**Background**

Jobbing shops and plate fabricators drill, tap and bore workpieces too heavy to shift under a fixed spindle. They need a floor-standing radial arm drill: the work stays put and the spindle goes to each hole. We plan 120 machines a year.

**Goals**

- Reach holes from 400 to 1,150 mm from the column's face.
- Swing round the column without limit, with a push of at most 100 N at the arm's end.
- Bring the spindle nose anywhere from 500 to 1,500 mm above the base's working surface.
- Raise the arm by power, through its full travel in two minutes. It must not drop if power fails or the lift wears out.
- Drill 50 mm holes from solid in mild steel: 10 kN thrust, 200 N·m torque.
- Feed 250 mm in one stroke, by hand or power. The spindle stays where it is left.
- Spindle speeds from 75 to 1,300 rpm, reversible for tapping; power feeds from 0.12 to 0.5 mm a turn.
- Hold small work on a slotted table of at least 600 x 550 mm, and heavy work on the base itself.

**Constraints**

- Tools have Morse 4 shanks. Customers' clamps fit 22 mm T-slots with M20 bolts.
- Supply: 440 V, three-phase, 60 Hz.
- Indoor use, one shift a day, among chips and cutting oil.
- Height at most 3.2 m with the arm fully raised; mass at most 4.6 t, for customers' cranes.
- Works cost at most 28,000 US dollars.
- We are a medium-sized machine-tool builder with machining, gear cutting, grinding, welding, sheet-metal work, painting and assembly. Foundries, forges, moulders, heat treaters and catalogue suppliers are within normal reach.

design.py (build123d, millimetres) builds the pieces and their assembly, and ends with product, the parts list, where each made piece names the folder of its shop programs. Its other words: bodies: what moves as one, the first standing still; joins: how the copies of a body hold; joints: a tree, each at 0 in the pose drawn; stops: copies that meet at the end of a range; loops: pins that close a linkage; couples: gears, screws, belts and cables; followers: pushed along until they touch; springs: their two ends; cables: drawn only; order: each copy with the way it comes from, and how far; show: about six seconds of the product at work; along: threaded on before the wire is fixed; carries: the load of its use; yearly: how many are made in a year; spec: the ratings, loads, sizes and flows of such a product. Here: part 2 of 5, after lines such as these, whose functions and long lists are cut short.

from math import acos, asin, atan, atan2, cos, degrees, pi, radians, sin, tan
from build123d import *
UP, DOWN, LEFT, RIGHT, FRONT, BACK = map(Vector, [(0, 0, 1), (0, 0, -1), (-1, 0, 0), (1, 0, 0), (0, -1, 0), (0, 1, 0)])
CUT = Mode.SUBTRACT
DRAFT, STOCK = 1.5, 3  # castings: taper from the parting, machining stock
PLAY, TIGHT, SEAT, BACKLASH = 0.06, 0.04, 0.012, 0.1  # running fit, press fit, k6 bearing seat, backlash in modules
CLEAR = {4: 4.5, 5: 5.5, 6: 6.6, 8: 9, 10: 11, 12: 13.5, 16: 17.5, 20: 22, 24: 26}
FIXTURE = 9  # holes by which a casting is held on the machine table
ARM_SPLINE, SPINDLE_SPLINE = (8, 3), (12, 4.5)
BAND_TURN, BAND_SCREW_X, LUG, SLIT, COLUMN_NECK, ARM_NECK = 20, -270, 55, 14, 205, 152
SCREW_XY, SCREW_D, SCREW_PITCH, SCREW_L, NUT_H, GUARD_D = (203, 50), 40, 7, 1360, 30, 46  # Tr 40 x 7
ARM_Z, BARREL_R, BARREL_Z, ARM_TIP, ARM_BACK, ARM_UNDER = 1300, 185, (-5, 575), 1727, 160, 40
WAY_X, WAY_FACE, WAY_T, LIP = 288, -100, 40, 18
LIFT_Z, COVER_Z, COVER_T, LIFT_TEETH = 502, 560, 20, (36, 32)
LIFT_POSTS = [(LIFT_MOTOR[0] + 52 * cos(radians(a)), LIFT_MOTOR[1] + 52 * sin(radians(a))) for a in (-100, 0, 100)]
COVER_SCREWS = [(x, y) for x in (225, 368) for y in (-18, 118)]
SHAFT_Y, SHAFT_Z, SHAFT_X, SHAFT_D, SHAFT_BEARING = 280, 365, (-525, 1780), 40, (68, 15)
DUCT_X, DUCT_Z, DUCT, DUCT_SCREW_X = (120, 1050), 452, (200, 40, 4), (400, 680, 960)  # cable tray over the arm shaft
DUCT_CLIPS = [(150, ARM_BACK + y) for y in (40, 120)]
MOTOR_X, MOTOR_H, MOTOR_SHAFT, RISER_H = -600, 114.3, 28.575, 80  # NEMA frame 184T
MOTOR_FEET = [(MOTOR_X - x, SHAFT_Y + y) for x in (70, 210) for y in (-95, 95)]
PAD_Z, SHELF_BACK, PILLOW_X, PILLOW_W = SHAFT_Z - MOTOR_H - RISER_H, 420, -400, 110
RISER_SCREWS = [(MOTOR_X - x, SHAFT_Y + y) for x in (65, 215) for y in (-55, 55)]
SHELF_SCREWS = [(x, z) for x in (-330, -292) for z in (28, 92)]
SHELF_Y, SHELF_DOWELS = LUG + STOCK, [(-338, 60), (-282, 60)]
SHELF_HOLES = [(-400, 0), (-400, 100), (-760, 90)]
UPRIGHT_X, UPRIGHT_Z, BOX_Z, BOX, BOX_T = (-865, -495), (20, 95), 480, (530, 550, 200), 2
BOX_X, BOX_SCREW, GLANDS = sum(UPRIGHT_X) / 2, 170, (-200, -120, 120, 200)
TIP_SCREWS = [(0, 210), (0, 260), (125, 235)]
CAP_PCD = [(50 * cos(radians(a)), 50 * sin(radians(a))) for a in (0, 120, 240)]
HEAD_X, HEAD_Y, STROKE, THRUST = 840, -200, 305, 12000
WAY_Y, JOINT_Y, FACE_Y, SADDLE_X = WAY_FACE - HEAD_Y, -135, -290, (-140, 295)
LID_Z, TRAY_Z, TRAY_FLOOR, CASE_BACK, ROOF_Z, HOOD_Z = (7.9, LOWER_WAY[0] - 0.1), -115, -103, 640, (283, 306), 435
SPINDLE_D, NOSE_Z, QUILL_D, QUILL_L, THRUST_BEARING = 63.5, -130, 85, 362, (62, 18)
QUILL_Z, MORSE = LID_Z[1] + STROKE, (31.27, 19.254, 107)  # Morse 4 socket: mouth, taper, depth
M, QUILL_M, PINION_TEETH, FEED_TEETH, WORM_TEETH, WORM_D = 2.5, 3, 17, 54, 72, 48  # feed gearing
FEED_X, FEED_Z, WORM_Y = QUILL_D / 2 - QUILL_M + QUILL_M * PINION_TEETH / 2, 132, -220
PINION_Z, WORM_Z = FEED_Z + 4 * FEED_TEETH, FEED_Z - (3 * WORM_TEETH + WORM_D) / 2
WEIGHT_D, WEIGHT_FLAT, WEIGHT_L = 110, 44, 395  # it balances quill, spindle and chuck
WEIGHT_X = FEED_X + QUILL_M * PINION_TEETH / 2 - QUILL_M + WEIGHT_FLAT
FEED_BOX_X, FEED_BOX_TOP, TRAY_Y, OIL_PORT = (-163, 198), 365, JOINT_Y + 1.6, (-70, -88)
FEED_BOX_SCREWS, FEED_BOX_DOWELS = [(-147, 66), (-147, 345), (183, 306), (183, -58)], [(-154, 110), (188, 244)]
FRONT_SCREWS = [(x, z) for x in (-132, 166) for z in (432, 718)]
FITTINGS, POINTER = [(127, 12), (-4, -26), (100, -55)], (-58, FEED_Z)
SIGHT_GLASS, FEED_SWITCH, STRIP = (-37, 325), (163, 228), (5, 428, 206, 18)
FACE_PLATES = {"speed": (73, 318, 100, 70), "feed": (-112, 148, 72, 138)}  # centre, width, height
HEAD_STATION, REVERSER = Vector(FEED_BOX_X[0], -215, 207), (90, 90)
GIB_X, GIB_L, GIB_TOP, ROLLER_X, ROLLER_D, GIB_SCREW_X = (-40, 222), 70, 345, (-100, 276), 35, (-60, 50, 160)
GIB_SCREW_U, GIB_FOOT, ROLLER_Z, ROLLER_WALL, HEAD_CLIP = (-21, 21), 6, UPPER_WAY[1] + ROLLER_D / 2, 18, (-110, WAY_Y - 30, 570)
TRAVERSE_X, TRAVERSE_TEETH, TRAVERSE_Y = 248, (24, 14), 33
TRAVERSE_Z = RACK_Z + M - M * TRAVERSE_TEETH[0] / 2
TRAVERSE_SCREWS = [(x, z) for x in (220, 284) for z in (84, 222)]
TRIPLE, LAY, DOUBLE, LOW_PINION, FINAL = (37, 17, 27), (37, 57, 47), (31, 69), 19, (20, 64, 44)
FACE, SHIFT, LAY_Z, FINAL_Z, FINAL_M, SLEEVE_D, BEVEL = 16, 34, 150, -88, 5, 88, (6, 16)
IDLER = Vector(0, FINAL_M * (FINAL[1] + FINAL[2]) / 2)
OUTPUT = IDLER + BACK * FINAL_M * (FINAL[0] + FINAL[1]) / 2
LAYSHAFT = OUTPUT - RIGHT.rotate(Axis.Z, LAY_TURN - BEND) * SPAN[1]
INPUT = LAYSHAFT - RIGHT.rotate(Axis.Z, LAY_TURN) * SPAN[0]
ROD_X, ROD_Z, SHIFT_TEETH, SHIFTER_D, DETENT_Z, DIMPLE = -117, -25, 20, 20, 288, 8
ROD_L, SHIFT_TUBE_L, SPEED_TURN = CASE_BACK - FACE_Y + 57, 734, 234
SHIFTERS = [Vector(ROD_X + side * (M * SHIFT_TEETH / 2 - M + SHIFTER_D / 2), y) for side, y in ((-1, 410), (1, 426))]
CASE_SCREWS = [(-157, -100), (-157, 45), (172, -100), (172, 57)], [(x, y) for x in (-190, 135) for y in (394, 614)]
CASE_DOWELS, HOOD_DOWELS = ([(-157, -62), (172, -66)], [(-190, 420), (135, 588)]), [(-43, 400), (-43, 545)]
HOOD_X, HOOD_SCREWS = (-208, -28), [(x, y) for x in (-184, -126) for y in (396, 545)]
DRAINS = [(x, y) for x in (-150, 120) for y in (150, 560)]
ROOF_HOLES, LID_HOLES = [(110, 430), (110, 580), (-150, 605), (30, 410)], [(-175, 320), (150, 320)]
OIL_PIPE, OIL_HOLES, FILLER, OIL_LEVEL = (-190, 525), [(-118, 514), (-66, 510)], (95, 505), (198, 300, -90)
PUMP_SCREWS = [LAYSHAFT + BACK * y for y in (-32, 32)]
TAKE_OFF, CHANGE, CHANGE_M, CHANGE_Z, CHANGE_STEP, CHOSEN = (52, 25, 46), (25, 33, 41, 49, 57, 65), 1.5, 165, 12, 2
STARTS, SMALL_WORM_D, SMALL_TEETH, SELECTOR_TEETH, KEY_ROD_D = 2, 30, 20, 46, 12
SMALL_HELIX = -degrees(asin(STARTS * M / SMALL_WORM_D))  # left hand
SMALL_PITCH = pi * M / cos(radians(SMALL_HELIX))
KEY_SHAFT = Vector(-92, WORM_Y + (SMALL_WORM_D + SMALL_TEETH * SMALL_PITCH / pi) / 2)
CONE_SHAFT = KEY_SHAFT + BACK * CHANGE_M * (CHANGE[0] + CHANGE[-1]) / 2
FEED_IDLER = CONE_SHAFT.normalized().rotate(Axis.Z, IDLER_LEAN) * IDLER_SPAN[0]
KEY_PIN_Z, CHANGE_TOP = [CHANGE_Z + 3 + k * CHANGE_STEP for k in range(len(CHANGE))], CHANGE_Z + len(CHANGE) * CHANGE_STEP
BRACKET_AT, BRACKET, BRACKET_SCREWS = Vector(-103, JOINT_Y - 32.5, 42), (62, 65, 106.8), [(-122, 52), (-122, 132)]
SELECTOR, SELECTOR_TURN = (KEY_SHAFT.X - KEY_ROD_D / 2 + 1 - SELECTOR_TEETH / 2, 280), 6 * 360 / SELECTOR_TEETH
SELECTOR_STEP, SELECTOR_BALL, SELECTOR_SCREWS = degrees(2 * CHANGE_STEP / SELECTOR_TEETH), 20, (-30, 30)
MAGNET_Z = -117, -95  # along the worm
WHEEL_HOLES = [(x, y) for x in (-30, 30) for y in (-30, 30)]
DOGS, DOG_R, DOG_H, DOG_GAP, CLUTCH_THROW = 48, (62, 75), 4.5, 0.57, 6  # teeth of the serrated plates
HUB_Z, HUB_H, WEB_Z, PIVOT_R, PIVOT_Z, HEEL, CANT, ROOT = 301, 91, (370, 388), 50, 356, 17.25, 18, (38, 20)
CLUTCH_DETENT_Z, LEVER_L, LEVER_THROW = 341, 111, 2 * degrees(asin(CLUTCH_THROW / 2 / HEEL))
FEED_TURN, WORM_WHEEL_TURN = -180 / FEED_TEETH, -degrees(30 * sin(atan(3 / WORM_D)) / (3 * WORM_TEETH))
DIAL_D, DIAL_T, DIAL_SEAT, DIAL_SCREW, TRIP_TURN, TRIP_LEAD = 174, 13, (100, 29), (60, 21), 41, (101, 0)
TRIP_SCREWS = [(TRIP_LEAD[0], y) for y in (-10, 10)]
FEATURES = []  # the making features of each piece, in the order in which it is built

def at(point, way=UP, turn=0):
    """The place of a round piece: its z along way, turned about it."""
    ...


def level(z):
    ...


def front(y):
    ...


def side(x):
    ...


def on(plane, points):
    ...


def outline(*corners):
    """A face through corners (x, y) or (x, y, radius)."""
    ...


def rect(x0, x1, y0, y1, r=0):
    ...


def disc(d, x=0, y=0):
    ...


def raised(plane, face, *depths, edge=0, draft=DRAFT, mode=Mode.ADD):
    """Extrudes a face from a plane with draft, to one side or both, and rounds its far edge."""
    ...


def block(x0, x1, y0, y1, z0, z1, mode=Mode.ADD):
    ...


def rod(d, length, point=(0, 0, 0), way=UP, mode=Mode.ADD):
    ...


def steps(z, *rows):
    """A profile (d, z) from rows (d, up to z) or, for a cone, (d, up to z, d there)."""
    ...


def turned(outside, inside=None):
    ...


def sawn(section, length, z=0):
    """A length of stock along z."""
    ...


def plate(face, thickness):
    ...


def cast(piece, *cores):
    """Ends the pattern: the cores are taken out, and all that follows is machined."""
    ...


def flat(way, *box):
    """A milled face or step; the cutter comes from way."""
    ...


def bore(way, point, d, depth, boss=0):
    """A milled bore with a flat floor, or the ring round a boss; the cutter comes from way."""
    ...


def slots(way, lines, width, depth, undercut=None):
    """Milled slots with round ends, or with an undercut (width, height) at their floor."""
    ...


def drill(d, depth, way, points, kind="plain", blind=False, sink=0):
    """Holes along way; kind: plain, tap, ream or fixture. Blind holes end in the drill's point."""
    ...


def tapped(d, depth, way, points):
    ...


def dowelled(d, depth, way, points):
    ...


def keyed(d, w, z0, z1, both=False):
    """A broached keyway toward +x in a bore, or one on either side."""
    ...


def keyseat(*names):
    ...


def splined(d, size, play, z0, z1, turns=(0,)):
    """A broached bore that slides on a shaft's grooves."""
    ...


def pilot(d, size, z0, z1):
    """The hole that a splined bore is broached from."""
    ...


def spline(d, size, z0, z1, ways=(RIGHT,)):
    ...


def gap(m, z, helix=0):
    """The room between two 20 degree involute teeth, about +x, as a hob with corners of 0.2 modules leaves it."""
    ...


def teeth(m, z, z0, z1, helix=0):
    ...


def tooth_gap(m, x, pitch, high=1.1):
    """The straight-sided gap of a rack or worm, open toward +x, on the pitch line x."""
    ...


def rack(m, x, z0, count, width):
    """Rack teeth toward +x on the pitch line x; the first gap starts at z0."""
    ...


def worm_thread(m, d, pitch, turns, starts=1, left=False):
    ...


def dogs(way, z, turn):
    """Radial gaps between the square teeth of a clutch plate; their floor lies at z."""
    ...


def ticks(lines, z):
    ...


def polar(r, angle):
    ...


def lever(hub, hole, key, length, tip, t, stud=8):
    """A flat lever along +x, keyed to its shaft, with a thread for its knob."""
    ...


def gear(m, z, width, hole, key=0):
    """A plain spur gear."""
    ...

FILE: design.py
def make_lift_cover():
    with BuildPart() as p:
        plate(rect(156, 388, -36, 136, 25), COVER_T)
        drill(CLEAR[12], COVER_T, UP, on(level(0), COVER_SCREWS))
        drill(CLEAR[8], COVER_T, UP, on(level(0), LIFT_POSTS))
        bore(DOWN, (*SCREW_XY, 0), 55 + 0.1, COVER_T + 0.3)
        bore(DOWN, (*SCREW_XY, 0), 78 - SEAT, 3)
    return p.part


def make_motor_shelf():
    x0, x1, z0, z1, y, middle = -935, -245, -65, 148, LUG + 20, (LUG + SHELF_BACK) / 2
    with BuildPart() as p:
        raised(front(middle), outline((x0, z0, 130), (x1, z0, 25), (x1, z1, 25), (x0, z1, 25)), middle - LUG, LUG - middle, edge=10, draft=1.1)
        for a, b in ((-890, -615), (PILLOW_X - 70, PILLOW_X + 70)):
            raised(front(middle), rect(a, b, z1 - 30, PAD_Z + 6, 12), middle - LUG - 12, LUG + 12 - middle, draft=1.1)
        raised(front(LUG), (rect(-700, -425, 48, z1 - 16, 10) + disc(130, -620, 55)).face(), 10, draft=0)
        raised(front(LUG), disc(80, -790, 10), 5, draft=30)
        with BuildPart(mode=Mode.PRIVATE) as core:
            raised(front(y), outline((x0 + 20, z0 + 20, 110), (x1 - 20, z0 + 20, 20), (x1 - 20, z1 - 20, 20), (x0 + 20, z1 - 20, 20)), y + 20 - SHELF_BACK, draft=0)
            for a, b in ((-810, -550), (-445, -274)):
                raised(front(SHELF_BACK - 25), rect(a, b, -20, 112, 18), -65)
        cast(p, core)
        for z, to in ((z1, DOWN), (z0, UP)):
            drill(FIXTURE, 28, to, [(x, v, z) for x in (-540, -285) for v in (130, 360)], "fixture")
        drill(FIXTURE, 20, BACK, on(front(LUG), SHELF_HOLES), "fixture")
        for a, b in ((-960, -570), (-500, -300)):
            flat(UP, a, b, -50, SHELF_BACK + 100, PAD_Z, PAD_Z + 15)
        flat(FRONT, -356, -150, LUG - 10, SHELF_Y, -170, 260)
        drill(CLEAR[16], y - SHELF_Y, BACK, on(front(SHELF_Y), SHELF_SCREWS))
        drill(10, y - SHELF_Y, BACK, on(front(SHELF_Y), SHELF_DOWELS), "ream")
        tapped(12, 26, DOWN, on(level(PAD_Z), RISER_SCREWS + [(PILLOW_X, SHAFT_Y + v) for v in (-112, 112)]))
        drill(10, 20, FRONT, [(x, SHELF_BACK, z) for x in UPRIGHT_X for z in UPRIGHT_Z], "tap")
        tapped(4, 10, BACK, [(-872 + x, LUG, 118) for x, _ in plate_screws(80)])
    return p.part


def make_motor_riser():
    with BuildPart() as p:  # its z runs along the arm, its x points up
        sawn(dict(type="box", w=RISER_H, h=250, wall=10, r=15), 230, MOTOR_X - 255)
        drill(10, 10, LEFT, [(RISER_H / 2, y - SHAFT_Y, x) for x, y in MOTOR_FEET], "tap")
        drill(CLEAR[12], 10, RIGHT, [(-RISER_H / 2, y - SHAFT_Y, x) for x, y in RISER_SCREWS])
        drill(40, 10, FRONT, [(0, 125, MOTOR_X - 150)])
    return p.part


def make_bearing_pedestal():
    foot, w = PAD_Z - SHAFT_Z, PILLOW_W / 2
    with BuildPart() as p:
        raised(side(0), outline((-92, foot + 5), (92, foot + 5), (92, 98, 88), (-92, 98, 88)), w, -w, edge=14)
        raised(side(0), rect(-128, 128, foot - 4, foot + 24, 5), w + 4, -w - 4)
        raised(side(0), rect(-26, 26, 85, 122, 8), 40, -40, edge=4)  # top boss
        with BuildPart(mode=Mode.PRIVATE) as core:
            raised(side(-w + 20), outline((-74, foot + 22, 10), (74, foot + 22, 10), (74, 80, 70), (-74, 80, 70)), 2 * w - 40, draft=0)
            raised(side(0), disc(SHAFT_BEARING[0] - 8), w + 30, -w - 30)
        cast(p, core)
        flat(DOWN, -150, 150, -220, 220, foot - 10, foot)
        drill(SHAFT_BEARING[0] - SEAT, PILLOW_W, LEFT, [(w, 0, 0)], "ream")
        drill(6, 20, LEFT, [(w, v, u) for u, v in CAP_PCD], "tap")
        drill(CLEAR[12], 24, UP, [(0, v, foot) for v in (-112, 112)])
    return p.part


def make_bearing_cap():
    with BuildPart() as p:
        turned(steps(0, (116, 10), (84, 18, 76)), steps(0, (62, 2), (SHAFT_D + 1, 18)))
        drill(CLEAR[6], 10, UP, on(level(0), CAP_PCD))
    return p.part


def keyed_shaft(d, length, *keys):
    with BuildPart() as p:
        sawn(dict(type="round", d=d), length)
        keyseat(*keys)
    return p.part


def make_arm_shaft():
    length = SHAFT_X[1] - SHAFT_X[0]
    with BuildPart() as p:
        sawn(dict(type="tube", d=SHAFT_D + SEAT, wall=6), length)
        spline(SHAFT_D, ARM_SPLINE, -8, length + 8, (RIGHT, LEFT))
    return p.part


def make_cable_tray():
    w, h, t = DUCT
    with BuildPart() as p:  # its z runs along the arm, its y points up
        sawn(dict(type="channel", w=w, h=h, wall=t), DUCT_X[1] - DUCT_X[0], DUCT_X[0])
        drill(CLEAR[8], t, RIGHT, [(-w / 2, 22, x) for x in DUCT_SCREW_X])
        drill(8, t, BACK, [(y - ARM_BACK - w / 2, 0, x) for x, y in DUCT_CLIPS], "tap")
    return p.part


def make_tip_bracket():
    with BuildPart() as p:  # its z runs along the arm, its x points up
        raised(level(-STOCK), outline((185, -170, 15), (SHAFT_Z - 20, -SHAFT_Y - 35, 10), (SHAFT_Z + 30, 20 - SHAFT_Y, 10), (285, -120, 40), (285, 45, 15), (185, 45, 15)), 22 + STOCK, edge=4)
        raised(level(-STOCK), disc(108, SHAFT_Z, -SHAFT_Y), 76 + STOCK, edge=6)
        with BuildPart(mode=Mode.PRIVATE) as core:
            raised(level(10), disc(SHAFT_BEARING[0] - 8, SHAFT_Z, -SHAFT_Y), 48, -50)
        cast(p, core)
        flat(DOWN, 100, 520, -430, 140, -10, 0)
        bore(DOWN, (SHAFT_Z, -SHAFT_Y, 0), SHAFT_BEARING[0] - SEAT, SHAFT_X[1] - ARM_TIP)
        drill(CLEAR[10], 22, UP, [(z, -y, 0) for y, z in TIP_SCREWS])
    return p.part


def make_upright():
    with BuildPart() as p:
        sawn(dict(type="box", w=60, h=30, wall=4, r=6), 810, -15)
        drill(CLEAR[10], 4, BACK, [(0, -15, z) for z in UPRIGHT_Z])
        drill(18, 4, FRONT, [(0, 15, z) for z in UPRIGHT_Z])
        drill(6, 4, FRONT, [(0, 15, BOX_Z + z) for z in (-BOX_SCREW, BOX_SCREW)], "tap")
    return p.part


def pan(w, h, deep):
    """A sheet with four sides folded up, which meet at the corners and are welded there."""
    t = BOX_T
    with BuildPart() as p:
        for a, b, turn in ((w, h, 0), (h, w, 90)):
            section = outline((-a / 2, 0, 2 * t), (a / 2, 0, 2 * t), (a / 2, deep), (a / 2 - t, deep), (a / 2 - t, t, t), (t - a / 2, t, t), (t - a / 2, deep), (-a / 2, deep))
            extrude(Rot(0, 0, turn) * (Plane.XZ * section), b / 2 - 3 * t, both=True)
        for s in (-1, 1):
            block(*sorted((s * w / 2, s * (w / 2 - t))), -h / 2, h / 2, 3 * t, deep)
            block(t + 0.2 - w / 2, w / 2 - t - 0.2, *sorted((s * h / 2, s * (h / 2 - t))), 3 * t, deep)
    FEATURES.append(("pan", w, h, deep, t))
    return p.part


def door_screws(w, z):
    return [((s * w / 2, y, z), LEFT * s) for s in (-1, 1) for y in (-BOX_SCREW, BOX_SCREW)]


def make_starter_box():
    with BuildPart() as p:
        add(pan(*BOX))
        drill(CLEAR[6], BOX_T, UP, [(x - BOX_X, z, 0) for x in UPRIGHT_X for z in (-BOX_SCREW, BOX_SCREW)])
        drill(28, BOX_T, LEFT, [(BOX[0] / 2, y, 100) for y in GLANDS])
        for point, to in door_screws(BOX[0], BOX[2] - 12):
            drill(3.9, BOX_T, to, [point])
    return p.part


def make_starter_door():
    with BuildPart() as p:
        add(pan(BOX[0] + 2 * BOX_T + 0.4, BOX[1] + 2 * BOX_T + 0.4, 30))
        for point, to in door_screws(BOX[0] + 2 * BOX_T + 0.4, 17):
            drill(CLEAR[5], BOX_T, to, [point])
    return p.part


def plate_screws(w):
    return [(s * (w / 2 - 7), 0) for s in (-1, 1)]


def sign(w, h):
    with BuildPart() as p:
        plate(rect(-w / 2, w / 2, -h / 2, h / 2, 5), 1.5)
        drill(CLEAR[4], 1.5, UP, on(level(0), plate_screws(w)))
    return p.part


def make_barrel_plate():
    return sign(104, 92)


def make_arm_plate():
    return sign(100, 44)


def make_shelf_plate():
    return sign(80, 26)


def make_speed_plate():
    return sign(*FACE_PLATES["speed"][2:])


def make_feed_plate():
    return sign(*FACE_PLATES["feed"][:1:-1])


def make_strip_plate():
    return sign(*STRIP[2:])


# ---- Head

def hood_outline(x0, x1, z0, z1, r):
    return outline((x0, z0), (x1, z0), (x1, z1, r), (x0, z1, r))

def make_saddle():
    back, z0, (x0, x1) = WAY_Y - 30, LID_Z[1], SADDLE_X
    room, floor = outline((-142, z0 + 32, 10), (189.5, z0 + 32, 10), (189.5, 772, 50), (-142, 772, 54)), back - 12
    with BuildPart() as p:
        raised(front(back), rect(-172, 207, z0 - 6, FEED_BOX_TOP + 5, 8), back - JOINT_Y + STOCK, draft=1.1)
        raised(front(back), hood_outline(-160, 205, 300, 788, 70), back - JOINT_Y + STOCK)
        raised(front(back), rect(150, x1 + 3, z0 - 5, GIB_TOP, 10), STOCK)
        raised(front(back), outline((x0 - 3, z0 - 5, 5), (x1 + 3, z0 - 5, 10), (x1 + 3, GIB_TOP, 10), (130, GIB_TOP, 10), (110, 395, 10), (x0 - 3, 395, 10)), -30 - STOCK)
        raised(front(WAY_Y + STOCK), rect(x0 + 15, 195, 132, 206, 15), 12, draft=20, mode=CUT)
        with BuildPart(mode=Mode.PRIVATE) as core:
            raised(front(floor), room, floor - JOINT_Y + STOCK, draft=0)
            block(-150, -100, JOINT_Y - STOCK, -55, FEED_Z + 26, 275)  # room for the change gears
            block(-58, 195, -68, back, 285, 430, CUT)
            block(-150, 195, JOINT_Y - STOCK, JOINT_Y + 50, FEED_Z - 26, FEED_Z + 26, CUT)
            rod(92, 80, (FEED_X, JOINT_Y - STOCK, PINION_Z), BACK, CUT)
            for point in on(front(JOINT_Y - STOCK), FEED_BOX_SCREWS[:3] + FRONT_SCREWS + FEED_BOX_DOWELS):
                rod(34, 40, point, BACK, CUT)
            for x, z in FRONT_SCREWS[2:]:
                block(x, 195, JOINT_Y - STOCK, JOINT_Y + 37, z - 17, z + 17, CUT)
            raised(front(JOINT_Y - STOCK), room, 30, draft=5)
            for x, d in ((0, QUILL_D), (WEIGHT_X, WEIGHT_D)):
                rod(d - 8, 160, (x, 0, 278))
            rod(48, 160, (FEED_X, JOINT_Y - STOCK, PINION_Z), BACK)
        cast(p, core)
        drill(FIXTURE, 45, BACK, [(x, floor, z) for x in (-95, 62) for z in (88, 185, 650)], "fixture")
        flat(FRONT, -260, 300, JOINT_Y - 10, JOINT_Y, -60, 880)
        flat(FRONT, 208, 420, back - 10, back, -60, 440)
        flat(FRONT, -270, 400, JOINT_Y, WAY_Y + STOCK + 0.5, -80, z0)
        slots(FRONT, [((ROLLER_X[1], back, ROLLER_Z), (ROLLER_X[1] + 25, back, ROLLER_Z + 25))], 34, WAY_Y - ROLLER_WALL - back)
        bore(FRONT, (ROLLER_X[0], floor, ROLLER_Z), 34, WAY_Y - ROLLER_WALL - floor)
        flat(BACK, -240, 400, WAY_Y, WAY_Y + 10, -60, 490)
        flat(BACK, x0 - 100, x0, back + 3, WAY_Y, -60, 490)
        flat(BACK, x1, x1 + 100, back - 1, WAY_Y, -60, 490)
        drill(QUILL_D, 400, UP, [(0, 0, z0)], "ream")
        drill(WEIGHT_D + 0.5, 400, UP, [(WEIGHT_X, 0, z0)])
        drill(58, 158, BACK, [(FEED_X, JOINT_Y, PINION_Z)], "ream", blind=True)
        drill(30, 80, FRONT, [(FEED_X, WAY_Y, PINION_Z)], "ream")
        drill(30, 50, BACK, [(FEED_X, JOINT_Y, FEED_Z)], "ream")
        drill(42, WAY_Y - floor, FRONT, [(FEED_X, WAY_Y, FEED_Z)])  # for the feed shaft's washer
        drill(25, FEED_Z + 26 - z0, UP, [CONE_SHAFT + UP * z0], "ream")
        drill(70, 30, FRONT, [(TRAVERSE_X, WAY_Y, TRAVERSE_Z)])
        tapped(8, 26, BACK, on(front(JOINT_Y), FEED_BOX_SCREWS[:3] + FRONT_SCREWS + BRACKET_SCREWS) + on(front(back), TRAVERSE_SCREWS))
        dowelled(8, 18, BACK, on(front(JOINT_Y), FEED_BOX_DOWELS))
        dowelled(8, 16, UP, on(level(z0), CASE_DOWELS[0]))
        drill(8, back - floor, FRONT, [HEAD_CLIP], "tap")
        tapped(10, 27, UP, on(level(z0), CASE_SCREWS[0]))
        tapped(10, 25, FRONT, [(x + u, WAY_Y, GIB_TOP - 18) for x in GIB_X for u in GIB_SCREW_U])
        drill(20, ROLLER_WALL, FRONT, [(x + 1, WAY_Y, ROLLER_Z) for x in ROLLER_X], "ream")  # for the rollers' eccentric collars
    return p.part


def make_front_cover():
    y, z0, deep = JOINT_Y + STOCK, FEED_BOX_TOP, JOINT_Y + STOCK - FACE_Y - 6
    with BuildPart() as p:
        raised(front(y), outline((-155, z0 - 32, 30), (195, z0 - 32, 30), (195, 783, 66), (-155, 783, 66)), deep, edge=24)
        raised(front(y - deep), rect(-45, 30, 548, 755, 4), 3, draft=30)  # raised band
        raised(front(y - deep), outline((-118, 448, 6), (152, 448, 6), (152, 540, 35), (-118, 540, 35)), 5, draft=20)  # name panel
        raised(front(y - deep - 5), outline((-109, 457, 4), (143, 457, 4), (143, 531, 27), (-109, 531, 27)), -3, draft=20, mode=CUT)
        for x, z in FRONT_SCREWS:
            raised(front(y - deep + 16), disc(36, x, z), 18, edge=3)
        with BuildPart(mode=Mode.PRIVATE) as core:  # it leaves the lower end open
            add(p.part)
            split(bisect_by=level(z0 + 1), keep=Keep.BOTTOM)
            inside = outline((-144, z0 - 22, 20), (184, z0 - 22, 20), (184, 772, 56), (-144, 772, 56))
            raised(front(y), inside, deep - 10, edge=16)
            raised(front(y), inside, -30, draft=5)
        cast(p, core)
        drill(CLEAR[8], 30, BACK, on(front(y - deep - 2), FRONT_SCREWS), "fixture")
        flat(BACK, -250, 290, JOINT_Y, JOINT_Y + 10, 240, 880)
        drill(4, 10, BACK, [(STRIP[0] + u, y - deep, STRIP[1]) for u, _ in plate_screws(STRIP[2])], "tap")
    return p.part


def make_feed_box():
    y, (x0, x1), top = JOINT_Y + STOCK, FEED_BOX_X, FEED_BOX_TOP
    with BuildPart() as p:
        raised(front(y), outline((x0 - 6, -94, 20), (x1 + 6, -94, 35), (x1 + 6, top + 6, 18), (x0 - 6, top + 6, 18)), y - FACE_Y, edge=11)
        raised(front(y), rect(x0 + 3, -25, -142, -70, 22), 135, edge=14)  # oil sump
        raised(front(FACE_Y), disc(228, FEED_X, FEED_Z), 10, draft=35)
        raised(front(FACE_Y), rect(POINTER[0] - 16, POINTER[0] + 30, FEED_Z - 16, FEED_Z + 16, 8), 10, draft=15)
        with BuildPart(mode=Mode.PRIVATE) as core:
            inside = rect(x0 + 15, x1 - 16, -76, top - 14, 12)
            raised(front(y), inside, y - FACE_Y - 16, draft=0)
            raised(front(JOINT_Y - 12), rect(x0 + 18, -40, -127, -60, 10), 103, draft=0)
            block(-60, x1 - 16, -170, y, top - 20, top + 6)
            block(FEED_X - 61, FEED_X - 39, FACE_Y, WORM_Y + 22, WORM_Z - 22, WORM_Z + 22, CUT)  # the worm's left bearing
            rod(32, 86, (SELECTOR[0], FACE_Y, SELECTOR[1]), BACK, CUT)
            for points, deep in ((FEED_BOX_SCREWS, 150), (FEED_BOX_DOWELS, 30)):
                for point in on(front(y), points):
                    rod(20, deep, point, FRONT, CUT)
            raised(front(y), inside, -30, draft=5)
        cast(p, core)
        drill(8, 16, BACK, on(front(FACE_Y), FITTINGS), "tap")
        drill(8, 26, BACK, on(front(FACE_Y - 10), [POINTER]), "tap")
        flat(BACK, -260, 300, JOINT_Y, JOINT_Y + 10, -240, 470)
        for box in ((x0 - 100, x0, -240, 470), (x1, x1 + 100, -240, 470), (-260, 300, top, top + 100)):
            flat(BACK, *box[:2], FACE_Y - 0.5, JOINT_Y, *box[2:])
        drill(CLEAR[8], JOINT_Y - FACE_Y, BACK, on(front(FACE_Y), FEED_BOX_SCREWS))
        drill(70, 26, BACK, [(FEED_X, FACE_Y - 10, FEED_Z)], "ream")
        drill(25, 16, BACK, [(ROD_X, FACE_Y, ROD_Z)], "ream")
        drill(60, 16, LEFT, [(x1, WORM_Y, WORM_Z)], "ream")
        drill(25, 22, LEFT, [(FEED_X - 39, WORM_Y, WORM_Z)], "ream")
        drill(16, 86, BACK, on(front(FACE_Y), [SELECTOR]), "ream")
        drill(20, 16, BACK, on(front(FACE_Y), [SIGHT_GLASS, FEED_SWITCH]), "tap")
        drill(14, 12, FRONT, on(front(JOINT_Y), [OIL_PORT]))
        dowelled(8, 18, FRONT, on(front(JOINT_Y), FEED_BOX_DOWELS))
        tapped(6, 11, FRONT, MAGNET_SCREWS)
        tapped(4, 14, BACK, on(Plane(at((FEED_X, FACE_Y - 10, FEED_Z), FRONT, TRIP_TURN)), TRIP_SCREWS))
        drill(8, 26, BACK, on(Plane(at((FEED_X, FACE_Y - 10, FEED_Z), FRONT, TRIP_TURN)), [TRIP_LEAD]))
        drill(5, 15, RIGHT, [HEAD_STATION + UP * z for z in (-70, 70)], "tap")
        drill(16, 15, RIGHT, [HEAD_STATION])
        tapped(4, 10, BACK, FACE_SCREWS)
    return p.part


FACE_SCREWS = ([(FACE_PLATES["speed"][0] + u, FACE_Y, FACE_PLATES["speed"][1]) for u, _ in plate_screws(FACE_PLATES["speed"][2])]
               + [(FACE_PLATES["feed"][0], FACE_Y, FACE_PLATES["feed"][1] + u) for u, _ in plate_screws(FACE_PLATES["feed"][3])]
               + [(ROD_X + u, FACE_Y, ROD_Z + v) for u, v in (polar(50, 65), polar(50, -5))]
               + [(SELECTOR[0] + u, FACE_Y, SELECTOR[1]) for u in SELECTOR_SCREWS])
MAGNET_SCREWS = [Vector(FEED_X + sum(MAGNET_Z) / 2, FACE_Y + 16, WORM_Z + z) for z in (-50, 50)]


def tray_outline(y0, inset=0):
    x0, x1, y1 = inset - 215, 200 - inset, CASE_BACK - inset
    return outline((x0, y0, 12), (x1, y0, 12), (x1, y1, 28 - inset), (x0, y1, 28 - inset))


def make_joint_gasket():
    """Seals the feed box on gear tray and lid."""
    (x0, x1), top = FEED_BOX_X, LID_Z[1]
    with BuildPart() as p:
        plate(outline((x0, top), (x0, -108, 8), (-28, -108, 8), (-28, -92, 4), (x1 - 2, -92, 28), (x1 - 2, top), (174, top), (174, -72, 8), (-150, -72, 8), (-150, top)), 2)
        drill(14, 2, UP, [(*OIL_PORT, 0)])
        drill(CLEAR[8], 2, UP, [(*FEED_BOX_SCREWS[3], 0)])
    return p.part


def make_gear_tray():
    top, boss, room = LID_Z[0] + STOCK, FINAL_Z - 4, tray_outline(TRAY_Y + 15, 15)
    with BuildPart() as p:  # the head's oil sump, filled to 3 under its bosses
        raised(level(top), tray_outline(TRAY_Y - 5.5), TRAY_Z - top, edge=8)
        with BuildPart(mode=Mode.PRIVATE) as core:
            raised(level(TRAY_FLOOR), room, top - TRAY_FLOOR, draft=0)
            for point, d in (((0, 0), 140), (IDLER, 60), (OUTPUT, 80)):
                rod(d, boss - TRAY_FLOOR, Vector(point) + UP * TRAY_FLOOR, mode=CUT)
            for point in on(level(TRAY_FLOOR), sum(CASE_SCREWS + CASE_DOWELS, [])):
                rod(23, top - TRAY_FLOOR, point, mode=CUT)
            block(165, 190, TRAY_Y, -100, TRAY_FLOOR, -45, CUT)
            block(-148, -40, TRAY_Y - 5.5, TRAY_Y + 16, ROD_Z - 30, top)  # window into the feed box
            raised(level(top), room, 30, draft=5)
        cast(p, core)
        drill(10, 12, UP, on(level(TRAY_Z), DRAINS), "tap")
        flat(UP, -310, 290, -240, CASE_BACK + 90, LID_Z[0], top + 5)
        flat(UP, -310, 290, -240, TRAY_Y, TRAY_Z - 0.5, top + 5)
        bore(UP, IDLER + UP * boss, 40, 1)
        bore(UP, (0, 0, boss), 110 - SEAT, 16)
        bore(UP, (0, 0, boss - 16), 94, 2)
        bore(UP, OUTPUT + UP * boss, 52, 15)
        bore(UP, OUTPUT + UP * (boss - 15), 38, 2)
        drill(65, 6, UP, [(0, 0, TRAY_Z)])
        drill(25, boss - TRAY_Z, UP, [IDLER + UP * TRAY_Z], "ream")
        drill(16, 16, FRONT, [(ROD_X, CASE_BACK, ROD_Z)], "ream")
        drill(CLEAR[10], LID_Z[0] - TRAY_Z, UP, on(level(TRAY_Z), CASE_SCREWS[0] + CASE_SCREWS[1]))
        drill(6, 12, UP, [(REVERSER[0], REVERSER[1] + v, TRAY_Z) for v in (-36, 36)], "tap")
        dowelled(8, 16, DOWN, on(level(LID_Z[0]), sum(CASE_DOWELS, [])))
        tapped(8, 20, BACK, on(front(TRAY_Y), FEED_BOX_SCREWS[3:]))
        drill(14, 15, BACK, on(front(TRAY_Y), [OIL_PORT]))
        drill(16, 13, LEFT, [OIL_LEVEL], "tap")
    return p.part


def make_tray_lid():
    t = LID_Z[1] - LID_Z[0]
    with BuildPart() as p:
        plate(tray_outline(TRAY_Y - 3), t)
        drill(FIXTURE, t, UP, on(level(0), [(-130, 20), (110, -90), *LID_HOLES, OIL_PIPE, (150, 500)]), "fixture")
        flat(UP, -310, 290, -240, TRAY_Y, -0.5, t + 5)
        flat(UP, -310, 290, WAY_Y, WAY_Y + WAY_T + 21, t - GIB_FOOT, t + 5)  # seat of the lower gib
        bore(DOWN, (0, 0, 0), 110 - SEAT, 16)
        bore(DOWN, (0, 0, 16), 94, 2)
        for point in (INPUT, LAYSHAFT, OUTPUT):
            bore(UP, point + UP * t, 52, 15)
        drill(66, t, UP, [(0, 0, 0)])
        drill(38, t, UP, [INPUT, LAYSHAFT, OUTPUT])
        drill(25 - TIGHT, t, UP, [IDLER], "ream")
        drill(SHIFTER_D, t, UP, SHIFTERS, "ream")
        drill(CLEAR[10], t, UP, on(level(0), CASE_SCREWS[0] + CASE_SCREWS[1]))
        drill(CLEAR[8], t, UP, [(x, WAY_Y + WAY_T + 10, 0) for x in GIB_SCREW_X])
        drill(8, t, UP, on(level(0), sum(CASE_DOWELS, [])), "ream")
        drill(21, t, UP, [CONE_SHAFT])
        tapped(10, 21, UP, [FEED_IDLER])
        tapped(6, 11, UP, PUMP_SCREWS)
    return p.part


def make_speed_box():
    z0, (roof, top) = LID_Z[1] - STOCK, ROOF_Z
    with BuildPart() as p:
        raised(level(z0), rect(-215, 160, 366, CASE_BACK, 28), top - z0 - 1, edge=8)
        raised(level(top - 12), rect(HOOD_X[0] + 1, HOOD_X[1] + 4, 374, 572, 18), 12 + STOCK)
        with BuildPart(mode=Mode.PRIVATE) as core:
            raised(level(z0), rect(-201, 142, 384, CASE_BACK - 18, 12), roof - z0, draft=0)
            for point in on(level(z0), CASE_SCREWS[1] + CASE_DOWELS[1]):
                rod(30, 45, point, mode=CUT)
            block(-168, -66, 380, 444, DETENT_Z - 18, roof, CUT)
            raised(level(z0), rect(-201, 142, 384, CASE_BACK - 18, 12), -30, draft=5)
        cast(p, core)
        drill(FIXTURE, top - roof, UP, on(level(roof), ROOF_HOLES), "fixture")
        flat(DOWN, -310, 250, 270, CASE_BACK + 90, z0 - 5, LID_Z[1])
        for point in (INPUT, LAYSHAFT, OUTPUT):
            bore(DOWN, point + UP * roof, 52, 15)
            bore(DOWN, point + UP * (roof + 15), 38, 2)
        flat(UP, -300, 40, 280, 670, top, top + 10)
        drill(27, 7, DOWN, [INPUT + UP * top])
        drill(SHIFTER_D, top - DETENT_Z + 18, DOWN, [s + UP * top for s in SHIFTERS], "ream")
        for s in SHIFTERS:
            drill(16, s.Y - 375, BACK, [(s.X, 370, DETENT_Z)], "tap")
        drill(FIXTURE, top - roof, DOWN, on(level(top), [OIL_PIPE, *OIL_HOLES]))  # oil rises to the bevels and rains on the gears
        drill(20, top - roof, DOWN, [(*FILLER, top)], "tap")
        dowelled(8, 16, UP, on(level(LID_Z[1]), CASE_DOWELS[1]))
        dowelled(8, 16, DOWN, on(level(top), HOOD_DOWELS))
        tapped(10, 30, UP, on(level(LID_Z[1]), CASE_SCREWS[1]))
        drill(8, top - DETENT_Z + 18, DOWN, on(level(top), HOOD_SCREWS), "tap")
    return p.part


def make_bevel_hood():
    (x0, x1), z0, y = HOOD_X, ROOF_Z[1] - STOCK, SHAFT_Y - HEAD_Y
    with BuildPart() as p:
        raised(level(z0), rect(x0 - 6, x1 + 6, 374, 570, 18), HOOD_Z - z0, edge=10)
        with BuildPart(mode=Mode.PRIVATE) as core:
            raised(level(z0), rect(x0 + 4, x1 - 30, 387, 556, 8), HOOD_Z - 12 - z0, draft=0)
            rod(SHAFT_D + 14, 20, (x0, y, SHAFT_Z), RIGHT, CUT)  # drip lip round the shaft
            raised(level(z0), rect(x0 + 4, x1 - 30, 387, 556, 8), -30, draft=5)
        cast(p, core)
        drill(CLEAR[8], 12, DOWN, on(level(HOOD_Z), HOOD_SCREWS), "fixture")
        flat(DOWN, -310, 70, 280, 670, z0 - 5, ROOF_Z[1])
        flat(DOWN, x1, x1 + 100, 280, 670, ROOF_Z[1], HOOD_Z + 0.5)
        drill(80 - SEAT, 30, LEFT, [(x1, y, SHAFT_Z)], "ream")
        drill(SHAFT_D + 1, 26, RIGHT, [(x0 - 6, y, SHAFT_Z)])
        dowelled(8, 18, UP, on(level(ROOF_Z[1]), HOOD_DOWELS))
        tapped(6, 16, LEFT, [(x1, y + v, SHAFT_Z + u) for u, v in CAP_PCD])
    return p.part


def bevel_gap():
    """The room between two mitre teeth on the back cone; the apex is the origin, the hub lies below."""
    m, z = BEVEL
    r = m * z / 2
    return Plane((0, 0, -2 * r), (1, 0, 1), (-1, 0, 1)) * gap(m, z * 2 ** 0.5)


def bevel(z0, hub, hole):
    """Blank and teeth of a mitre gear whose hub starts at z0."""
    m, z = BEVEL
    r, k = m * z / 2, m * cos(pi / 4)
    *rows, last = hub
    outside = steps(z0, *rows, (last, -r - 2 * k)) + [(2 * (r - 2 * k), -r - 2 * k), (2 * (r + k), k - r), (1.56 * (r + k), 0.78 * (k - r))]
    turned(outside, steps(z0, (hole, 0.78 * (k - r))))
    one = Solid.make_loft([bevel_gap().outer_wire().transform_geometry(Matrix([[s, 0, 0, 0], [0, s, 0, 0], [0, 0, s, 0]])) for s in (1.05, 0.55)], True)
    add([one.rotate(Axis.Z, 360 * n / z) for n in range(z)], mode=CUT)


def make_driving_bevel():
    z0 = INPUT.X - HOOD_X[1]
    with BuildPart() as p:
        bevel(z0, [(50 + SEAT, z0 + 23), 58], pilot(SHAFT_D, ARM_SPLINE, z0, 0)[0][0])
        splined(SHAFT_D, ARM_SPLINE, 0.25, z0, 0, (0, 180))
    return p.part


def make_driven_bevel():
    z0 = ROOF_Z[1] + 0.5 - SHAFT_Z
    with BuildPart() as p:
        bevel(z0, [48], 25 - TIGHT)
        keyed(25, 8, z0, 0)
    return p.part


def make_input_shaft():
    return keyed_shaft(25 + SEAT, 315, "triple", "bevel")


def make_layshaft():
    """With the low range's pinion, against which the lay gears are pressed."""
    foot = LID_Z[1] - 15
    low, pinion, roof = (z - foot for z in (LAY_Z - FACE - 1, LAY_Z + 2 * (FACE + 1), ROOF_Z[0]))
    with BuildPart() as p:
        turned(steps(0, (25 + SEAT, 15), (29.8, low), (30, pinion), *chamfered(LOW_PINION, pinion), (32, roof), (25 + SEAT, roof + 15)))
        teeth(M, LOW_PINION, pinion, pinion + FACE)
        keyseat("lay gears")
        dowelled(10, 15, UP, [(0, 0, 0)])  # drives the oil pump
    return p.part

def make_output_shaft():
    return keyed_shaft(25 + SEAT, ROOF_Z[0] + 15 + 19 - FINAL_Z, "double", "output gear")


def cluster(numbers, spacing, hub):
    """Sliding gears on one hub, with the fork's groove on top."""
    rows = [row for k, z in enumerate(numbers) for row in ((M * (z + 2), k * spacing + FACE), (hub, (k + 1) * spacing))][:-1]
    top = rows[-1][1]
    with BuildPart() as p:
        turned(steps(0, *rows, (hub, top + 10.2), (hub + 14, top + 16)), steps(0, (25 + PLAY, top + 16)))
        keyed(25, 8, 0, top + 16)
        for k, z in enumerate(numbers):
            teeth(M, z, k * spacing, k * spacing + FACE)
    return p.part


def make_triple_gear():
    return cluster(TRIPLE, FACE + 1 + SHIFT, 35)


def make_double_gear():
    return cluster(DOUBLE, 2 * FACE + 2 + SHIFT, 44)


def chamfered(z, z0):
    """Rows of a gear blank whose tooth ends lead the sliding gears in."""
    d = M * (z + 2)
    return (d - 10, z0 + 1.5, d), (d, z0 + FACE - 1.5), (d, z0 + FACE, d - 10)


def lay_gear(z):
    with BuildPart() as p:  # its hub spaces it from the next
        turned(steps(0, *chamfered(z, 0), (40, FACE + 1)), steps(0, (30 - TIGHT, FACE + 1)))
        keyed(30, 8, 0, FACE + 1)
        teeth(M, z, 0, FACE)
    return p.part


def make_lay_gear_37():
    return lay_gear(LAY[0])


def make_lay_gear_57():
    return lay_gear(LAY[1])


def make_lay_gear_47():
    return lay_gear(LAY[2])


def make_output_gear():
    return gear(FINAL_M, FINAL[0], 30, 25 - TIGHT, 8)


def make_idler_gear():
    with BuildPart() as p:  # a lip rests on its two bearings
        plate(disc(FINAL_M * (FINAL[1] + 2) - 2), 35)
        drill(FIXTURE, 35, UP, [(*polar(125, a), 0) for a in range(30, 360, 60)], "fixture")
        drill(44, 35, UP, [(0, 0, 0)])
        drill(60, 35, UP, [(*polar(92, a), 0) for a in range(0, 360, 60)])
        bore(DOWN, (0, 0, 0), 52 - 2 * SEAT, 30)
        teeth(FINAL_M, FINAL[1], 0, 35)
    return p.part


def make_drive_sleeve():
    top = LID_Z[0] - FINAL_Z
    with BuildPart() as p:  # its teeth drive the power feed
        turned(steps(-20, (80 + SEAT, -4), (SLEEVE_D, top - 16), (2 * TAKE_OFF[0] + 4, top - 4), (SLEEVE_D, top), (80 + SEAT, top + 16)), pilot(SPINDLE_D, SPINDLE_SPLINE, -20, top + 16))
        splined(SPINDLE_D, SPINDLE_SPLINE, PLAY, -20, top + 16)
        keyseat("spindle gear")
        teeth(2, TAKE_OFF[0], top - 16, top - 4)
    return p.part


def make_spindle_gear():
    return gear(FINAL_M, FINAL[2], 30, SLEEVE_D - TIGHT, 12)


def fork(reach, groove):
    with BuildPart() as p:
        r = groove / 2 + 0.3
        body = outline((-17, -17, 14), (reach - 20, -r - 9, 10), (reach + 6, -r - 9, 3), (reach + 6, r + 9, 3), (reach - 20, r + 9, 10), (-17, 17, 14))
        plate((body - disc(2 * r, reach) - rect(reach, reach + 9, -r, r)).face(), 10)
        drill(SHIFTER_D - 0.1, 10, UP, [(0, 0, 0)], "ream")
    return p.part


def make_triple_fork():
    return fork((INPUT - SHIFTERS[0]).length, 35)


def make_double_fork():
    return fork((OUTPUT - SHIFTERS[1]).length, 44)


def make_shift_rack():
    """Its z = 0 stands at the pinion's axis in the middle or the upper setting."""
    low = TRAY_FLOOR + SHIFT - ROD_Z
    with BuildPart() as p:
        sawn(dict(type="round", d=SHIFTER_D - PLAY), 410, low)
        rack(M, SHIFTER_D / 2 - M, -6 * pi * M, 13, SHIFTER_D)
        for s in (-1, 1):
            drill(3, 3, BACK * -s, [(0, s * SHIFTER_D / 2, DETENT_Z - ROD_Z + k * SHIFT) for k in (-1, 0, 1)], blind=True, sink=DIMPLE)
    return p.part


def make_rod_pinion():
    return gear(M, SHIFT_TEETH, 10, 16 - PLAY - TIGHT, 5)


def make_tube_pinion():
    return gear(M, SHIFT_TEETH, 10, 25 - PLAY - TIGHT, 5)


def make_shift_rod():
    return keyed_shaft(16 - PLAY, ROD_L, "rod pinion", "range lever")


def make_shift_tube():
    with BuildPart() as p:
        sawn(dict(type="tube", d=25 - PLAY, wall=4.4 - PLAY / 2), SHIFT_TUBE_L)
        keyseat("tube pinion", "speed lever")
    return p.part


def make_range_lever():
    return lever(52, 16 - PLAY - TIGHT, 5, 112, 18, 20)


def make_speed_lever():
    return lever(58, 25 - PLAY - TIGHT, 5, 126, 18, 20)


def make_speed_dial():
    step = SHIFT * 360 / (pi * M * SHIFT_TEETH)
    with BuildPart() as p:
        sector = disc(190) & outline((0, 0), polar(200, -35), polar(200, 35), polar(200, 100))
        plate((sector + disc(84) - disc(27)).face(), 1.5)
        drill(CLEAR[4], 1.5, UP, [(x - ROD_X, z - ROD_Z, 0) for x, _, z in FACE_SCREWS[4:6]])
        ticks([(polar(72, a), polar(90, a)) for a in (90 - step, 90)] + [(polar(32, a), polar(40, a)) for a in (SPEED_TURN - step, SPEED_TURN, SPEED_TURN + step)], 1.5)
    return p.part


def make_spindle():
    shoulder, (mouth, taper, deep) = QUILL_Z - NOSE_Z, MORSE
    top = shoulder + QUILL_L + 12
    with BuildPart() as p:
        turned([(SPINDLE_D - 3, 0)] + steps(1.5, (SPINDLE_D, shoulder - 2), (54, shoulder), (35, top - 1.5, 35), (35, top, 32)),
               steps(0, (mouth, deep, mouth - deep / taper), (24, deep + 1), (24, deep + 8.2, 0), (0, top)))
        spline(SPINDLE_D, SPINDLE_SPLINE, -10, shoulder + 2)
        for to in (FRONT, BACK):  # drift slot
            slots(to, [(to * 32 + UP * (deep - 3), to * 32 + UP * (deep + 24))], 12.2, 32.5)
    return p.part


def make_quill():
    pitch, (seat, deep) = pi * QUILL_M, THRUST_BEARING
    with BuildPart() as p:
        turned(steps(0, (QUILL_D - PLAY, QUILL_L)), steps(0, (seat - SEAT, deep), (40, QUILL_L - 14), (55 - SEAT, QUILL_L)))
        rack(QUILL_M, QUILL_D / 2 - QUILL_M, (PINION_Z - QUILL_Z + pitch / 2) % pitch - pitch, 37, QUILL_D)
        drill(50, QUILL_L - 54, DOWN, [(0, 0, QUILL_L - 14)], blind=True)
        drill(8, 18, BACK, [(0, -QUILL_D / 2, QUILL_L - 40)], "ream")
    return p.part


def make_counterweight():
    pitch = pi * QUILL_M
    with BuildPart() as p:
        sawn(dict(type="round", d=WEIGHT_D), WEIGHT_L)
        flat(RIGHT, WEIGHT_FLAT, WEIGHT_D, -WEIGHT_D, WEIGHT_D, -90, WEIGHT_L + 90)
        rack(QUILL_M, WEIGHT_FLAT - QUILL_M, (PINION_Z - LID_Z[1]) % pitch - pitch, 37, WEIGHT_D)
    return p.part


def make_quill_pinion():
    """Its z points to the front, from the spindle's axis."""
    with BuildPart() as p:
        turned(steps(-WAY_Y - 0.2, (30 - PLAY, -18), (QUILL_M * (PINION_TEETH + 2), 18), (38, 50), (58 - PLAY, 0.2 - JOINT_Y), (40, 25.2 - JOINT_Y)))
        teeth(QUILL_M, PINION_TEETH, -18, 18)
        keyseat("feed gear")
        tapped(10, 26, UP, [(0, 0, -WAY_Y - 0.2)])
    return p.part


def make_feed_gear():
    return gear(4, FEED_TEETH, 25, 40 - TIGHT, 12)


def make_feed_shaft():
    """Its z points to the front, from the spindle's axis."""
    rear, wheel = -JOINT_Y - 50.2, -WORM_Y
    with BuildPart() as p:
        turned(steps(rear, (30 - PLAY, 0.2 - JOINT_Y), (40, 25.2 - JOINT_Y), (54, wheel - 15.2), (40 - PLAY, wheel + 15.1), (37.5, wheel + 17), (40 - PLAY, WEB_Z[0]), (30, WEB_Z[1] - 0.2)))
        keyseat("feed gear", "feed clutch", "lever hub")
        tapped(10, 24, UP, [(0, 0, rear)])
        tapped(10, 24, DOWN, [(0, 0, WEB_Z[1] - 0.2)])
    return p.part


def make_worm_wheel():
    with BuildPart() as p:  # runs free on the feed shaft and carries one plate of the feed clutch
        turned(steps(-15, (3 * (WORM_TEETH + 2), 15), (2 * DOG_R[1], 15 + DOG_H)), steps(-15, (40, 15), (2 * DOG_R[0], 15 + DOG_H)))
        teeth(3, WORM_TEETH, -15, 15, degrees(atan(3 / WORM_D)))
        drill(FIXTURE, 30, DOWN, on(level(15), WHEEL_HOLES))
        dogs(UP, 15, FEED_TURN - WORM_WHEEL_TURN + 180 / DOGS)
    return p.part


def make_feed_clutch():
    """Slides on the feed shaft's key; the levers' heels lie in its groove. Drawn open."""
    tips, heel = 15 + CLUTCH_THROW - WORM_Y, PIVOT_Z + CLUTCH_THROW / 2
    with BuildPart() as p:
        turned(steps(tips, (2 * DOG_R[1], tips + 12), (84, -FACE_Y - 20), (70 - PLAY, heel - 5.05), (54, heel + 5.05), (70 - PLAY, WEB_Z[0])), steps(tips, (2 * DOG_R[0], tips + DOG_H), (40, WEB_Z[0])))
        keyed(40, 12, tips, WEB_Z[0])
        dogs(DOWN, tips + DOG_H, 0)
        drill(3, 3, LEFT, [(35, 0, CLUTCH_DETENT_Z + z) for z in (0, CLUTCH_THROW)], blind=True, sink=DIMPLE)
    return p.part


def make_depth_dial():
    """A tick every 5 mm of feed; its dog meets the trip switch when the first tick stands at the pointer."""
    r, (seat, high), dog = DIAL_D / 2, DIAL_SEAT, TRIP_TURN - 180
    with BuildPart() as p:
        turned(steps(0, (DIAL_D, DIAL_T), (seat + 32, high)), steps(0, (seat, high)))
        ticks([(polar(r - (10 if k % 2 else 16), a), polar(r - 2, a)) for k in range(32) for a in [-k * 5 * 360 / (pi * QUILL_M * PINION_TEETH)]], DIAL_T)
        drill(6, 17, LEFT.rotate(Axis.Z, DIAL_SCREW[0]), [(*polar(seat / 2 + 16, DIAL_SCREW[0]), DIAL_SCREW[1])], "tap")
        tapped(5, 13, LEFT.rotate(Axis.Z, dog), [(*polar(r, dog), DIAL_T / 2)])
    return p.part


def make_pointer():
    with BuildPart() as p:
        plate(outline((-12, -11, 4), (16, -11, 4), (FEED_X - POINTER[0] - DIAL_D / 2 - 3.3, 0, 0.5), (16, 11, 4), (-12, 11, 4)), 12)
        drill(CLEAR[8], 12, UP, [(0, 0, 0)])
    return p.part


def make_lever_hub():
    (z0, z1), (seat, high), r = (z - HUB_Z for z in WEB_Z), DIAL_SEAT, 62
    with BuildPart() as p:
        turned(steps(0, (seat - PLAY, high + 0.2), (2 * r, HUB_H - 6), (2 * r, HUB_H, 112)), steps(0, (72, z0), (30 - TIGHT, z1), (80, HUB_H, 86)))
        keyed(30, 8, z0, z1)
        slots(UP, [((0, s * 34, HUB_H), (0, s * (r + 8), HUB_H)) for s in (-1, 1)], ROOT[1] + 0.2, HUB_Z + HUB_H - PIVOT_Z + 14)
        drill(8, 84, RIGHT, [(-42, s * PIVOT_R, PIVOT_Z - HUB_Z) for s in (-1, 1)], "ream")
        drill(16, 28, LEFT, [(r, 0, CLUTCH_DETENT_Z - HUB_Z)], "tap")
    return p.part


def make_lever_root():
    """Pivots in the hub; pulling its lever outward makes its heel close the feed clutch."""
    (length, t), turn = ROOT, 180 - LEVER_THROW / 2 - CANT
    with BuildPart() as p:
        heel = outline((0, -8), (HEEL, -3.5), (HEEL, 3.5), (0, 8)) + disc(10, HEEL)
        plate((disc(22) + heel.rotate(Axis.Z, turn) + outline((0, -10), (length, -10, 2), (length, 10, 2), (0, 10))).face(), t)
        drill(8 + PLAY, t, UP, [(0, 0, 0)], "ream")
        tapped(12, 24, LEFT, [(length, 0, t / 2)])
    return p.part


def make_feed_lever():
    with BuildPart() as p:
        turned([(9.5, -18)] + steps(-16.5, (12, -3), (9, 0), (16, LEVER_L)))
        tapped(8, 22, DOWN, [(0, 0, LEVER_L)])
    return p.part


def make_worm():
    """Its z points to the right, from the worm wheel's axis."""
    wall = FEED_BOX_X[1] - FEED_X
    with BuildPart() as p:
        turned(steps(-166, (17 + TIGHT, MAGNET_Z[1]), (25 - PLAY, -38), (38, -28), (WORM_D + 6, 28), (38, wall - 20), (25 - PLAY, wall + 112)))
        worm_thread(3, WORM_D, 3 * pi, range(-4, 4))
        keyseat("power clutch", "feed wheel")
    return p.part


def make_feed_idler():
    return gear(2, TAKE_OFF[1], 15.6, 12 + PLAY)


def make_cone_shaft_gear():
    return gear(2, TAKE_OFF[2], 15.6, 20 - TIGHT)


def make_cone_shaft():
    with BuildPart() as p:  # carries the six driving change gears
        turned(steps(LID_Z[0] - 16, (20, LID_Z[1]), (25 - PLAY, CHANGE_Z), (20 - PLAY, CHANGE_TOP + 12)))
        keyseat("change gears")
    return p.part


def change_gear(z):
    """One copy is keyed to the cone shaft, one runs free on the key shaft."""
    with BuildPart() as p:
        turned(steps(0, (CHANGE_M * (z + 2), CHANGE_STEP - 2), (32, CHANGE_STEP)), steps(0, (20, CHANGE_STEP / 2), (26, CHANGE_STEP)))
        keyed(20, 5, 0, CHANGE_STEP / 2, both=True)
        teeth(CHANGE_M, z, 0, CHANGE_STEP - 2)
    return p.part


def make_change_gear_25():
    return change_gear(CHANGE[0])


def make_change_gear_33():
    return change_gear(CHANGE[1])


def make_change_gear_41():
    return change_gear(CHANGE[2])


def make_change_gear_49():
    return change_gear(CHANGE[3])


def make_change_gear_57():
    return change_gear(CHANGE[4])


def make_change_gear_65():
    return change_gear(CHANGE[5])


def make_key_shaft():
    """Hollow and slotted for the sliding key, with a worm at its foot."""
    d, top = SMALL_WORM_D + 2 * M, CHANGE_TOP + 13
    with BuildPart() as p:
        turned(steps(WORM_Z - 14, (d, WORM_Z + 14), (23, BRACKET_AT.Z - 4), (d, BRACKET_AT.Z - 0.2), (25 - PLAY, CHANGE_Z), (20 - PLAY, top)))
        worm_thread(M, SMALL_WORM_D, SMALL_PITCH, range(-4, 2), STARTS, left=True)
        dowelled(KEY_ROD_D, top - KEY_PIN_Z[0] + 9, DOWN, [(0, 0, top)])
        for to in (RIGHT, LEFT):
            slots(to, [(to * 10.1 + UP * KEY_PIN_Z[0], to * 10.1 + UP * KEY_PIN_Z[-1])], 5 + PLAY, 5.2)
    return p.part


KEY_ROD_GROOVES = [SELECTOR[1] - KEY_PIN_Z[CHOSEN] + (k + 0.5) * pi for k in range(-15, 10)]


def make_key_rod():
    """Its cross pin at z = 0 is the sliding key; the selector's pinion runs in its round rack."""
    with BuildPart() as p:
        turned(steps(-6, (KEY_ROD_D - 2 * PLAY, 120)))
        groove = Solid.revolve(tooth_gap(1, KEY_ROD_D / 2 - 1, pi), 360, Axis.Z)
        add([Pos(0, 0, z) * groove for z in KEY_ROD_GROOVES], mode=CUT)
        drill(5, KEY_ROD_D, LEFT, [(KEY_ROD_D / 2, 0, 0)], "ream")
    return p.part


def make_key_shaft_bracket():
    w, h, high = BRACKET
    with BuildPart() as p:
        sawn(dict(type="rect", w=w, h=h), high)
        drill(25, high, UP, [(KEY_SHAFT.X - BRACKET_AT.X, KEY_SHAFT.Y - BRACKET_AT.Y, 0)], "ream")
        drill(CLEAR[8], h, BACK, [(x - BRACKET_AT.X, -h / 2, z - BRACKET_AT.Z) for x, z in BRACKET_SCREWS])
    return p.part


def make_small_worm_wheel():
    with BuildPart() as p:
        turned(steps(0, (SMALL_TEETH * SMALL_PITCH / pi + 2 * M, 16)), steps(0, (28 - TIGHT, 16)))
        teeth(M, SMALL_TEETH, 0, 16, SMALL_HELIX)
    return p.part


def make_selector_shaft():
    """Its z points to the front, from the spindle's axis."""
    z = -KEY_SHAFT.Y
    with BuildPart() as p:
        turned(steps(z - 5, (SELECTOR_TEETH + 2, z + 5), (24, -FACE_Y - 86.2), (16 - PLAY, 20.5 - FACE_Y)))
        teeth(1, SELECTOR_TEETH, z - 5, z + 5)
        keyseat("selector")
    return p.part


def make_feed_selector():
    """The dial, with a tick and a detent hole for each feed."""
    angles = [SELECTOR_TURN + (k - CHOSEN) * SELECTOR_STEP for k in range(len(CHANGE))]
    with BuildPart() as p:
        plate(disc(92) - disc(17), 2)
        drill(CLEAR[4], 2, UP, [(u, 0, 0) for u in SELECTOR_SCREWS])
        drill(2.5, 2, UP, [(*polar(SELECTOR_BALL, a), 0) for a in angles])
        ticks([(polar(36, a), polar(44, a)) for a in angles], 2)
    return p.part


def make_selector_lever():
    with BuildPart() as p:
        add(lever(32, 16 - PLAY - TIGHT, 5, 60, 12, 16, 0))
        drill(6, 16, UP, [(SELECTOR_BALL, 0, 0)], "tap")
    return p.part


def make_worm_bush():
    with BuildPart() as p:
        turned(steps(-19.8, (60 + TIGHT, 0), (100, 68), (100, 76, 84)), steps(-19.8, (25, 76)))
    return p.part
